We run ultra-high-vacuum pumping lines and keep adding gauges, valves and windows to them.
We need an all-metal four-way reducing cross: two large ports in line, and two smaller ones facing each other at its middle, square to the line.

1. Quantity: 300 a year.
2. The large ports mate with CF63 knife-edge flanges to ISO 3669: 113.5 mm across, eight M8 x 50 bolts on 92.2 mm, recess 82.5 mm. The copper gasket is 82.3 x 63.7 x 2 mm. The edge is 77.2 mm across and 0.65 mm below the face, with a 20 degree flank.
3. The small ports mate with CF40: 70 mm across, six M6 x 35 bolts on 58.7 mm, recess 48.3 mm, gasket 48.1 x 37 x 2 mm, edge 41.9 mm, same depth and flank.
4. Neighbouring flanges are up to 19 mm (CF63) and 13 mm (CF40) thick.
5. Neighbours' bolt holes come at any angle. One port on each axis must meet them, whatever the angle. Nothing may come off the cross when a port is open.
6. At most 190 mm between the large faces and 170 mm between the small ones, with 25 mm clear behind every flange for nuts and a spanner.
7. Clear passage of at least 50 mm along the line and 30 mm across it.
8. At most 3.5 kg, since one fitter holds it while starting bolts.
9. Pressure inside down to 1e-13 mbar, with 1 bar of air outside and a margin of at least 5 against collapse. No trapped air pockets on the vacuum side.
10. Leakage below 1e-9 mbar l/s. Each bolted seal must be open to a helium check.
11. Service from -200 °C to baking at 450 °C.

The maker is a small machining and welding shop. It has no port puller and stocks no inch-size tube.

**Design reasoning**

**What the seals and the vacuum ask**

The neighbours fix the sealing faces. Half of the 2 mm gasket is 1.0 mm, and each edge lies 0.65 mm below its face, so it bites 0.35 mm when the faces meet. I take 350 N per mm of edge as the gasket load, an estimate still to be tested:

- Large port: 350 x π x 77.2 = 85 kN.
- Small port: 350 x π x 41.9 = 46 kN.

These clamping loads govern the flanges. Air pressure governs the tubes, but only lightly. Every seam must be unbroken on the vacuum side, with any gap behind it open to the air.

Stainless steel 304 is specified throughout for now. It welds without filler, stays tough at -200 °C and keeps useful strength at 450 °C, where aluminium has lost most of its own. One steel everywhere also means that the welded pieces expand together.

**A body from thin tubes**

| Body | Result |
|---|---|
| Solid block with the ports cut into it | Even 114 x 114 x 80 mm, less its bores, is 0.76 l, or 6.0 kg. Too heavy |
| Tube with collars pulled from its wall | Gives a neat butt weld, but needs a port puller |
| Tube with plain coped stubs | Can be made, but a stub seats on only its 1.55 mm wall |
| Tube with coped stubs that widen at the foot | Chosen: a broader seat, from ordinary turning and milling |

The main tube is 63.5 mm outside and 60.3 mm inside. At baking heat a long plain tube buckles at about 2.2E(t/D)³ = 2.2 x 170,000 x (1.6/61.9)³ = 6.5 MPa, but yields sooner, at about 2 x 95 x 1.6/61.9 = 4.9 MPa, or 49 bar. The branches, 38.1 by 35 mm, are stiffer still.

Each branch foot spreads to 42 mm along the main tube and 39.6 mm across it. Around the 35 mm bore that leaves a seat 3.5 and 2.3 mm wide. An R2.5 blend leads into the foot and ends in a land 0.2 to 0.3 mm thick, because a feather edge would burn away at the stitches.

The main tube has a plain 35 mm hole on each side, equal to the branch bore. The seam runs inside, through the branch, and melts the hole's edge. The outside is only stitched, so the saddle gap breathes to the air.

**Meeting bolt holes at any angle**

| Way | Result |
|---|---|
| Curved slots in a welded flange | Covering every angle needs a full 45 degree pitch on the CF63, so the slots join and cut the flange in two |
| Split ring, added last | Falls off in halves when unbolted |
| Whole ring, loose behind a welded insert | Chosen: turns all round and stays captive |

One loose ring on each axis is enough. The other end takes a fixed flange, which saves a piece.

The insert carries the knife edge. The ring's shoulder pulls on the insert's back, and its pocket wall confines the gasket. The large shoulder bears between diameters 67 and 78.6 mm: 85 kN / 1,327 mm² = 64 MPa. The small one bears between 40.5 and 45.9 mm: 46 kN / 366 mm² = 126 MPa. That is below the cold yield of 304, about 205 MPa, but above its minimum yield at 450 °C, about 95 MPa, so this seat will yield during baking if the full load lasts. Before release it must grow to at least 46 kN / 95 MPa = 484 mm², or ring and insert need a steel that is stronger when hot. Bending of the two ring shoulders, 6.3 and 5.1 mm thick, is still to be worked out.

**A ring that finds its way back**

Each insert has 0.25 mm of play in its pocket, on the diameter. A tilted ring can wedge if the insert's full-diameter rim is longer than √(82.5² - 82.25²) = 6.4 mm on the large port, or 4.9 mm on the small one.

- The large rim would be 8.4 mm long, so it is relieved by up to 0.5 mm a side and keeps about 3 mm at full diameter.
- The small rim is only 3.1 mm long and needs no relief.

When slid back, a ring hangs off centre by its clearance on the tube: 1.75 mm large, 1.2 mm small. A 2.5 mm long lead-in behind each rim offers 1.95 and 1.2 mm a side. On the small port, the pocket's 0.2 mm broken edge gives the only spare.

**Face distances and spanner room**

I set the large faces 171 mm apart and the small ones 151 mm. The backs of the small flanges then lie 62.8 mm from the main axis, 6 mm outside the rims of the large ones. The large ring can therefore slide past the fixed small flange.

Alone, the large ring slides about 47 mm, until it meets the branches, and the small ring about 31 mm, until it meets a branch root. This bares the inserts for welding and inspection.

The large ring is 19 mm thick and the fixed large flange 17.5 mm. With a 19 mm neighbour, an M8 x 50 bolt has at least 12 mm left for washer and nut. Both small flanges are 12.7 mm thick. With a 13 mm neighbour, an M6 x 35 bolt has 9.3 mm left, enough for a 1.6 mm washer and a nut of about 5 mm.

**Making 300 a year**

This volume pays for no dies or castings. Everything starts as bar or tube.

| Piece | Material | Process | What it asks of the shape |
|---|---|---|---|
| Main tube | 304 | Skim 65 mm tube, mill two holes | Plain ends, one hole size |
| Branch tubes (2) | 304 | Turn 42.4 mm pipe, mill the foot | Foot within the pipe's diameter |
| Fixed flanges (2) | 304 | Turn, then drill and slot | A flat at the recess wall for the grooving tool |
| Inserts (2) | 304 | Turn | Rim and edge in one chucking |
| Bolt rings (2) | 304 | Turn, then drill and slot | Some wall left between pocket and holes |

The tool's flat in each fixed flange is 0.75 mm wide and at least 1.3 mm deep. The clamped gasket reaches only 1.0 mm deep, so it stays clear.

Two slots across each flange and ring, 1.5 mm wide and 1.3 mm deep, carry helium under the gasket to the edge.

Nothing is bought in. Gaskets and bolts come with the installation.

**Six seams, in an order that traps the rings**

1. Seat both branches on the main tube. An expanding mandrel through their bores and the holes holds one axis while the toes are stitched. Draw it out and weld each seam from inside.
2. Satin polish the tubes outside.
3. Slide on both bolt rings, pockets outward. They cannot go on later.
4. With the rings back, weld in both inserts from the bore.
5. Clock the holes of both fixed flanges and weld them in the same way.
6. Clean for vacuum, test with helium, and cap the ports.

The sockets have 0.25 mm of play on the tube's diameter and stay open behind. Their seams lie 9.5 mm (large) and 5.3 mm (small) below the faces, away from the knife edges.

**Check against the brief**

| Need | Verdict |
|---|---|
| 300 a year | Not shown: shop hours for 2,700 pieces and 1,800 seams a year must be worked out |
| CF63 and CF40 interfaces | Met as drawn; edges to be gauged after welding |
| Any bolt angle, nothing comes off | Met: one captive ring on each axis turns 360 degrees |
| 190 and 170 mm at most | Met: 171 and 151 mm |
| 25 mm behind flanges | Met: 31 mm at the tightest, between the small flanges' nut faces and the main tube |
| Passages of 50 and 30 mm | Met: 60.3 and 35 mm, before weld beads |
| 3.5 kg at most | Met: about 2.8 kg |
| Collapse margin of 5 | Met on the plain tubes, about 49; the branch junction is to be tested |
| No trapped air | Met if all six inner seams are unbroken |
| 1e-13 mbar and leakage | To be tested |
| Helium check when bolted | Met: two slots at every port |
| -200 to 450 °C | Not met yet: the small ring's seat carries 126 MPa against about 95 at 450 °C. Widen it or change its steel, then test over repeated bakes |

Other weak spots:

- A ring that is slid back leaves its knife edge bare. If the cross stands unbolted on its loose large ring, it sinks 0.65 mm onto that edge, so it must be stored on the fixed flange or capped. The caps aren't in the model yet.
- In the fixed large flange and the large ring, only 0.65 mm of wall separates the recess from the bolt holes, and 0.25 mm at the broken edges. A first piece must show that drilling doesn't bulge it.
- Slid far back together, the two rings meet each other before they reach their own stops.
- The branch seam lies deep in a 35 mm bore and needs a small torch and a steady hand. Trial seams, cut open, must prove it first.

design.py (build123d, millimetres) builds the pieces and their assembly, and ends with product, the parts list, where each made piece names the folder of its shop programs. Its other words: bodies: what moves as one, the first standing still; joins: how the copies of a body hold; joints: a tree, each at 0 in the pose drawn; holds_by: the pair that keeps a setting, or hand, or load; stops: copies that meet at the end of a range; order: each copy with the way it comes from, and how far; show: about six seconds of the product at work; yearly: how many are made in a year; spec: the ratings, loads, sizes and flows of such a product; fills: oil, gas, sand, potting or vacuum in a vessel, not drawn.

FILE: design.py
from math import radians, sqrt, tan
from types import SimpleNamespace

from build123d import *


HEIGHT = 171.0  # between the large faces
SPAN = 151.0  # between the small faces
# The shop has no port puller: each branch carries its own blended root, and is coped to sit on the main tube
ROOT = 2.5  # radius of the blend
FOOT_ALONG, FOOT_ACROSS, TOE = 42.0, 39.6, 0.2  # the blend ends on this ellipse with a land, not a feather edge
BAND_AT, BAND_WIDTH, BAND_HEIGHT, BAND_SLOPE = 35.0, 3.0, 0.2, 0.8

# Standard CF knife-edge flanges. Depths are from the front face; setback is that of the tube's end.
# The shop stocks no inch tube, so the tubes are turned down from the next sizes
LARGE = SimpleNamespace(  # CF63 flange
    d=113.5, thick=17.5, ring_thick=19.0, ring_bore=67.0, tube=63.5, bore=60.3,
    holes=8, hole=8.4, circle=92.2, recess=82.5, knife=77.2, setback=9.5,
    pocket=12.7, seat=78.6, relief=0.5)  # the insert's back: its depth, its diameter, and the rim's relief a side
SMALL = SimpleNamespace(  # CF40 (DN35) flange
    d=70.0, thick=12.7, ring_thick=12.7, ring_bore=40.5, tube=38.1, bore=35.0,
    holes=6, hole=6.7, circle=58.7, recess=48.3, knife=41.9, setback=5.3,
    pocket=7.6, seat=45.9, relief=0)  # the insert's back, as above; its rim is too short to need relief
TIP_DEPTH, FLOOR_DEPTH = 0.65, 1.2  # of the knife edge, and of the floor inside it
FLANK, INNER_FLANK = 20, 60  # degrees from the face
RUN_OUT = 0.75  # flat that the lathe tool leaves between flank and wall of the fixed flanges, clear of the gasket
SOCKET_PLAY = 0.25  # on the tube's diameter
INSERT_PLAY = 0.25  # on the pocket's diameter, so that a welded insert still goes in
RIM_CHAMFER, EDGE_BREAK = 0.7, 0.2
LEAD_IN = 2.5  # length of the cone behind an insert's rim, which centres a ring that hangs on the tube
LAND_DEPTH = 4.6  # where a relieved rim's full diameter ends: too short for a tilted ring to wedge on
GROOVE_R, GROOVE_DEPTH = 0.5, 0.3  # round the middle of each rim
SLOT_WIDTH, SLOT_DEPTH = 1.5, 1.3  # leak-check slots; they reach under the clamped gasket, which lies 1.0 deep
LARGE_RING_TURN, SMALL_RING_TURN = -11, -5

MAIN_LENGTH = HEIGHT - 2 * LARGE.setback
BRANCH_END = SPAN / 2 - SMALL.setback  # from the main axis
STANDING = (Align.CENTER, Align.CENTER, Align.MIN)


# Pieces of a flange have their origin in the front face, and lie below it.
def knife_edge(cf, outer_r):
    """(r, z) from the bore outward: floor, foot, tip, end of the sealing flank."""
    tip = cf.knife / 2
    foot = tip - (FLOOR_DEPTH - TIP_DEPTH) / tan(radians(INNER_FLANK))
    fall = (outer_r - tip) * tan(radians(FLANK))
    return [(cf.bore / 2, -FLOOR_DEPTH), (foot, -FLOOR_DEPTH), (tip, -TIP_DEPTH), (outer_r, -TIP_DEPTH - fall)]


def socket(cf, back):
    """(r, z) from the back face to the bore, which runs flush with the tube's."""
    r = (cf.tube + SOCKET_PLAY) / 2
    return [(r, -back), (r, -cf.setback), (cf.bore / 2, -cf.setback)]


def insert_rim(cf):
    """(r, z) from the back face to the full diameter: lead-in, then relief."""
    r = (cf.recess - INSERT_PLAY) / 2
    lead_in = [(cf.seat / 2, -cf.pocket), (r - cf.relief, LEAD_IN - cf.pocket)]
    return [*lead_in, (r, -LAND_DEPTH)] if cf.relief else lead_in


def corner(section, point):
    return section.vertices().sort_by_distance(point)[0]


def bolted_ring(cf, thick, inside):
    """What flanges and bolt rings share: grooved rim, bolt holes and leak-check slots. inside runs from back to front."""
    r = cf.d / 2
    with BuildPart() as ring:
        with BuildSketch(Plane.XZ) as section:
            Polygon((r, -thick), (r, 0), *inside[::-1], align=None)
            chamfer(section.vertices().group_by(Axis.X)[-1], RIM_CHAMFER)
            chamfer([corner(section, inside[0]), corner(section, inside[-1])], EDGE_BREAK)
            with Locations((r + GROOVE_R - GROOVE_DEPTH, -thick / 2)):
                Circle(GROOVE_R, mode=Mode.SUBTRACT)
        revolve()
        with PolarLocations(cf.circle / 2, cf.holes, start_angle=180 / cf.holes):
            Hole(cf.hole / 2)
        chamfer(ring.edges(Select.LAST).filter_by(GeomType.CIRCLE), EDGE_BREAK)
        with BuildSketch():
            with PolarLocations((cf.d + cf.recess) / 4, 2):
                SlotCenterToCenter((cf.d - cf.recess) / 2, SLOT_WIDTH)
        extrude(amount=-SLOT_DEPTH, mode=Mode.SUBTRACT)
    return ring.part


def flange(cf):
    r = cf.recess / 2
    seal = knife_edge(cf, r - RUN_OUT)
    return bolted_ring(cf, cf.thick, [*socket(cf, cf.thick), *seal, (r, seal[-1][1]), (r, 0)])


def bolt_ring(cf):
    r, bore = cf.recess / 2, cf.ring_bore / 2
    return bolted_ring(cf, cf.ring_thick, [(bore, -cf.ring_thick), (bore, -cf.pocket), (r, -cf.pocket), (r, 0)])


def insert(cf):
    rim = insert_rim(cf)
    seal, seat = knife_edge(cf, rim[-1][0]), socket(cf, cf.pocket)
    with BuildPart() as ring:
        with BuildSketch(Plane.XZ) as section:
            Polygon(*rim, *seal[::-1], *seat[::-1], align=None)
            chamfer([corner(section, seal[-1]), corner(section, seat[0])], EDGE_BREAK)
        revolve()
    return ring.part


def make_main_tube():
    with BuildPart() as tube:
        Cylinder(LARGE.tube / 2, MAIN_LENGTH)
        Hole(LARGE.bore / 2)
        with Locations(Plane.YZ):
            Hole(SMALL.bore / 2)
    return tube.part


def band():
    """(r, z) over the band round a branch, from the main tube outward."""
    r, end = SMALL.tube / 2, BAND_AT + BAND_WIDTH
    return [(r, BAND_AT), (r + BAND_HEIGHT, BAND_AT + BAND_SLOPE), (r + BAND_HEIGHT, end - BAND_SLOPE), (r, end)]


def make_branch_tube():
    """The main axis is X, and the branch rises along Z."""
    with BuildPart() as tube:
        Cylinder(LARGE.tube / 2 + TOE, MAIN_LENGTH, rotation=(0, 90, 0))
        Cylinder(SMALL.tube / 2, BRANCH_END, align=STANDING)
        fillet(tube.edges().filter_by(GeomType.BSPLINE), ROOT)
        chamfer(tube.edges().sort_by(Axis.Z)[-1], EDGE_BREAK)
        with BuildSketch():
            Ellipse(FOOT_ALONG / 2, FOOT_ACROSS / 2)
        extrude(amount=BRANCH_END, mode=Mode.INTERSECT)
        Cylinder(LARGE.tube / 2, MAIN_LENGTH, rotation=(0, 90, 0), mode=Mode.SUBTRACT)
        with BuildSketch(Plane.XZ):
            Polygon(*band(), align=None)
        revolve()
        Cylinder(SMALL.bore / 2, BRANCH_END, align=STANDING, mode=Mode.SUBTRACT)
    return tube.part


def make_large_flange():  # its sealing face is the standard one
    return flange(LARGE)


def make_small_flange():
    return flange(SMALL)


def make_large_insert():
    return insert(LARGE)


def make_small_insert():  # built like the large one
    return insert(SMALL)


def make_large_bolt_ring():
    return bolt_ring(LARGE)


def make_small_bolt_ring():
    return bolt_ring(SMALL)


if __name__ == "__main__":
    middle = Pos(0, 0, HEIGHT / 2)
    left, right = middle * Rot(0, -90, 0), middle * Rot(0, 90, 0)
    top_face, bottom_face = Pos(0, 0, HEIGHT), Rot(180, 0, 0)
    left_face, right_face = left * Pos(0, 0, SPAN / 2), right * Pos(0, 0, SPAN / 2)
    branch_tube = make_branch_tube()
    assembly = Compound(children=[
        middle * make_main_tube(),  # Main tube-1
        *[side * branch_tube for side in (left, right)],  # Branch tube
        top_face * make_large_flange(),  # Large flange-1
        left_face * make_small_flange(),  # Small flange-1
        bottom_face * make_large_insert(),  # Large insert-1
        right_face * make_small_insert(),  # Small insert-1
        bottom_face * Rot(0, 0, LARGE_RING_TURN) * make_large_bolt_ring(),  # Large bolt ring-1
        right_face * Rot(0, 0, SMALL_RING_TURN) * make_small_bolt_ring(),  # Small bolt ring-1
    ])


# The rings slide back until the large one lands on the branches' bands, and the edge of the small one's bore on a root.
LARGE_TRAVEL = HEIGHT / 2 - LARGE.ring_thick - SMALL.tube / 2 - BAND_HEIGHT
ON_ROOT = TOE + ROOT - sqrt(ROOT**2 - (ROOT - (SMALL.ring_bore - SMALL.tube) / 2 - EDGE_BREAK) ** 2)
SMALL_TRAVEL = SPAN / 2 - SMALL.ring_thick - LARGE.tube / 2 - ON_ROOT
STEEL = "stainless steel 304"
SATIN, BRIGHT = "satin stainless steel", "stainless steel"
WELDMENT = ["Main tube-1", "Branch tube-1", "Branch tube-2", "Large flange-1", "Small flange-1", "Large insert-1", "Small insert-1"]

product = {
    "name": "CF 4-way reducing cross, DN63 to DN35",
    "yearly": 300,
    "pieces": {
        "Main tube": {"folder": "main_tube", "material": STEEL, "finish": SATIN},
        "Branch tube": {"folder": "branch_tube", "material": STEEL, "finish": SATIN},
        "Large flange": {"folder": "large_flange", "material": STEEL, "finish": BRIGHT},
        "Small flange": {"folder": "small_flange", "material": STEEL, "finish": BRIGHT},
        "Large insert": {"folder": "large_insert", "material": STEEL, "finish": BRIGHT},
        "Small insert": {"folder": "small_insert", "material": STEEL, "finish": BRIGHT},
        "Large bolt ring": {"folder": "large_bolt_ring", "material": STEEL, "finish": BRIGHT},
        "Small bolt ring": {"folder": "small_bolt_ring", "material": STEEL, "finish": BRIGHT},
    },
    "bodies": {"cross": WELDMENT, "large ring": ["Large bolt ring-1"], "small ring": ["Small bolt ring-1"]},
    "joins": [
        # Each branch sits on its saddle; an expanding mandrel through both bores and both holes keeps them in line while their toes are stitched.
        # The TIG seam then runs unbroken inside, through the branch, and melts the hole's edge round; the beads are not drawn
        ["Branch tube-1", "Main tube-1", "weld"],
        ["Branch tube-2", "Main tube-1", "weld"],
        # TIG socket welds, unbroken, from inside the bores; the beads are not drawn
        ["Large flange-1", "Main tube-1", "weld"],
        ["Large insert-1", "Main tube-1", "weld"],
        ["Small flange-1", "Branch tube-1", "weld"],
        ["Small insert-1", "Branch tube-2", "weld"],
    ],
    # Both rings turn all round, and are loose until the user's bolts clamp them; slid far back together, they meet each other first.
    # They are drawn seated, as when bolted; stood unbolted on a bench, the cross sinks by TIP_DEPTH onto the large insert's edge
    "joints": [
        {"name": "large", "type": "turn-slide", "on": "cross", "moves": "large ring", "at": [0, 0, 0], "axis": [0, 0, 1], "range": [0, LARGE_TRAVEL], "holds_by": "hand"},
        {"name": "small", "type": "turn-slide", "on": "cross", "moves": "small ring", "at": [SPAN / 2, 0, HEIGHT / 2], "axis": [-1, 0, 0], "range": [0, SMALL_TRAVEL], "holds_by": "hand"},
    ],
    "stops": [
        {"joint": "large.slide", "at": 0, "between": ["Large bolt ring-1", "Large insert-1"]},
        {"joint": "large.slide", "at": LARGE_TRAVEL, "between": ["Large bolt ring-1", "Branch tube-1"]},
        {"joint": "small.slide", "at": 0, "between": ["Small bolt ring-1", "Small insert-1"]},
        {"joint": "small.slide", "at": SMALL_TRAVEL, "between": ["Small bolt ring-1", "Branch tube-2"]},
    ],
    "order": [
        {"put": ["Main tube-1"]},
        {"put": ["Branch tube-1"], "from": [-1, 0, 0], "travel": 20},
        {"put": ["Branch tube-2"], "from": [1, 0, 0], "travel": 20},
        {"put": ["Large bolt ring-1"], "from": [0, 0, -1], "travel": 30},
        {"put": ["Small bolt ring-1"], "from": [1, 0, 0], "travel": 30},
        # the inserts are welded with their rings slid back, not seated
        {"put": ["Large insert-1"], "from": [0, 0, -1], "travel": 30},
        {"put": ["Small insert-1"], "from": [1, 0, 0], "travel": 30},
        {"put": ["Large flange-1"], "from": [0, 0, 1], "travel": 30},
        {"put": ["Small flange-1"], "from": [-1, 0, 0], "travel": 30},
    ],
    "show": [
        {"move": {"small.slide": 22, "large.slide": 28}, "seconds": 1.5},
        {"move": {"small.turn": 90, "large.turn": 90}, "seconds": 1.5},
        {"move": {"small.slide": 0, "large.slide": 0}, "seconds": 1.5},
        {"move": {"small.turn": 180, "large.turn": 180}, "seconds": 1.5},
    ],
    "fills": [{"in": "Main tube-1", "of": "vacuum", "litres": 0.57}],
    "spec": {
        "size": [SPAN, LARGE.d, HEIGHT], "grams": 2800,
        "mates": [
            ["Large flange-1", "CF63 flange", [0, 0, HEIGHT], [0, 0, 1]],
            ["Large bolt ring-1", "CF63 flange", [0, 0, 0], [0, 0, -1]],
            ["Small flange-1", "CF40 flange", [-SPAN / 2, 0, HEIGHT / 2], [-1, 0, 0]],
            ["Small bolt ring-1", "CF40 flange", [SPAN / 2, 0, HEIGHT / 2], [1, 0, 0]],
        ],
        "vacuum": WELDMENT, "wetted": WELDMENT, "mbar": 1e-13, "bar": 1, "bake_c": 450, "range_c": [-200, 450],  # with the user's copper gaskets
        "loads": [{"in": "Main tube-1", "bar": 1}],  # the air presses from outside, not from within
        "flows": [
            {"of": "vacuum", "in": [0, 0, HEIGHT - LARGE.setback], "out": [0, 0, LARGE.setback], "bore": 60},
            {"of": "vacuum", "in": [SMALL.setback - SPAN / 2, 0, HEIGHT / 2], "out": [SPAN / 2 - SMALL.setback, 0, HEIGHT / 2], "bore": 34.5},
        ],
    },
}
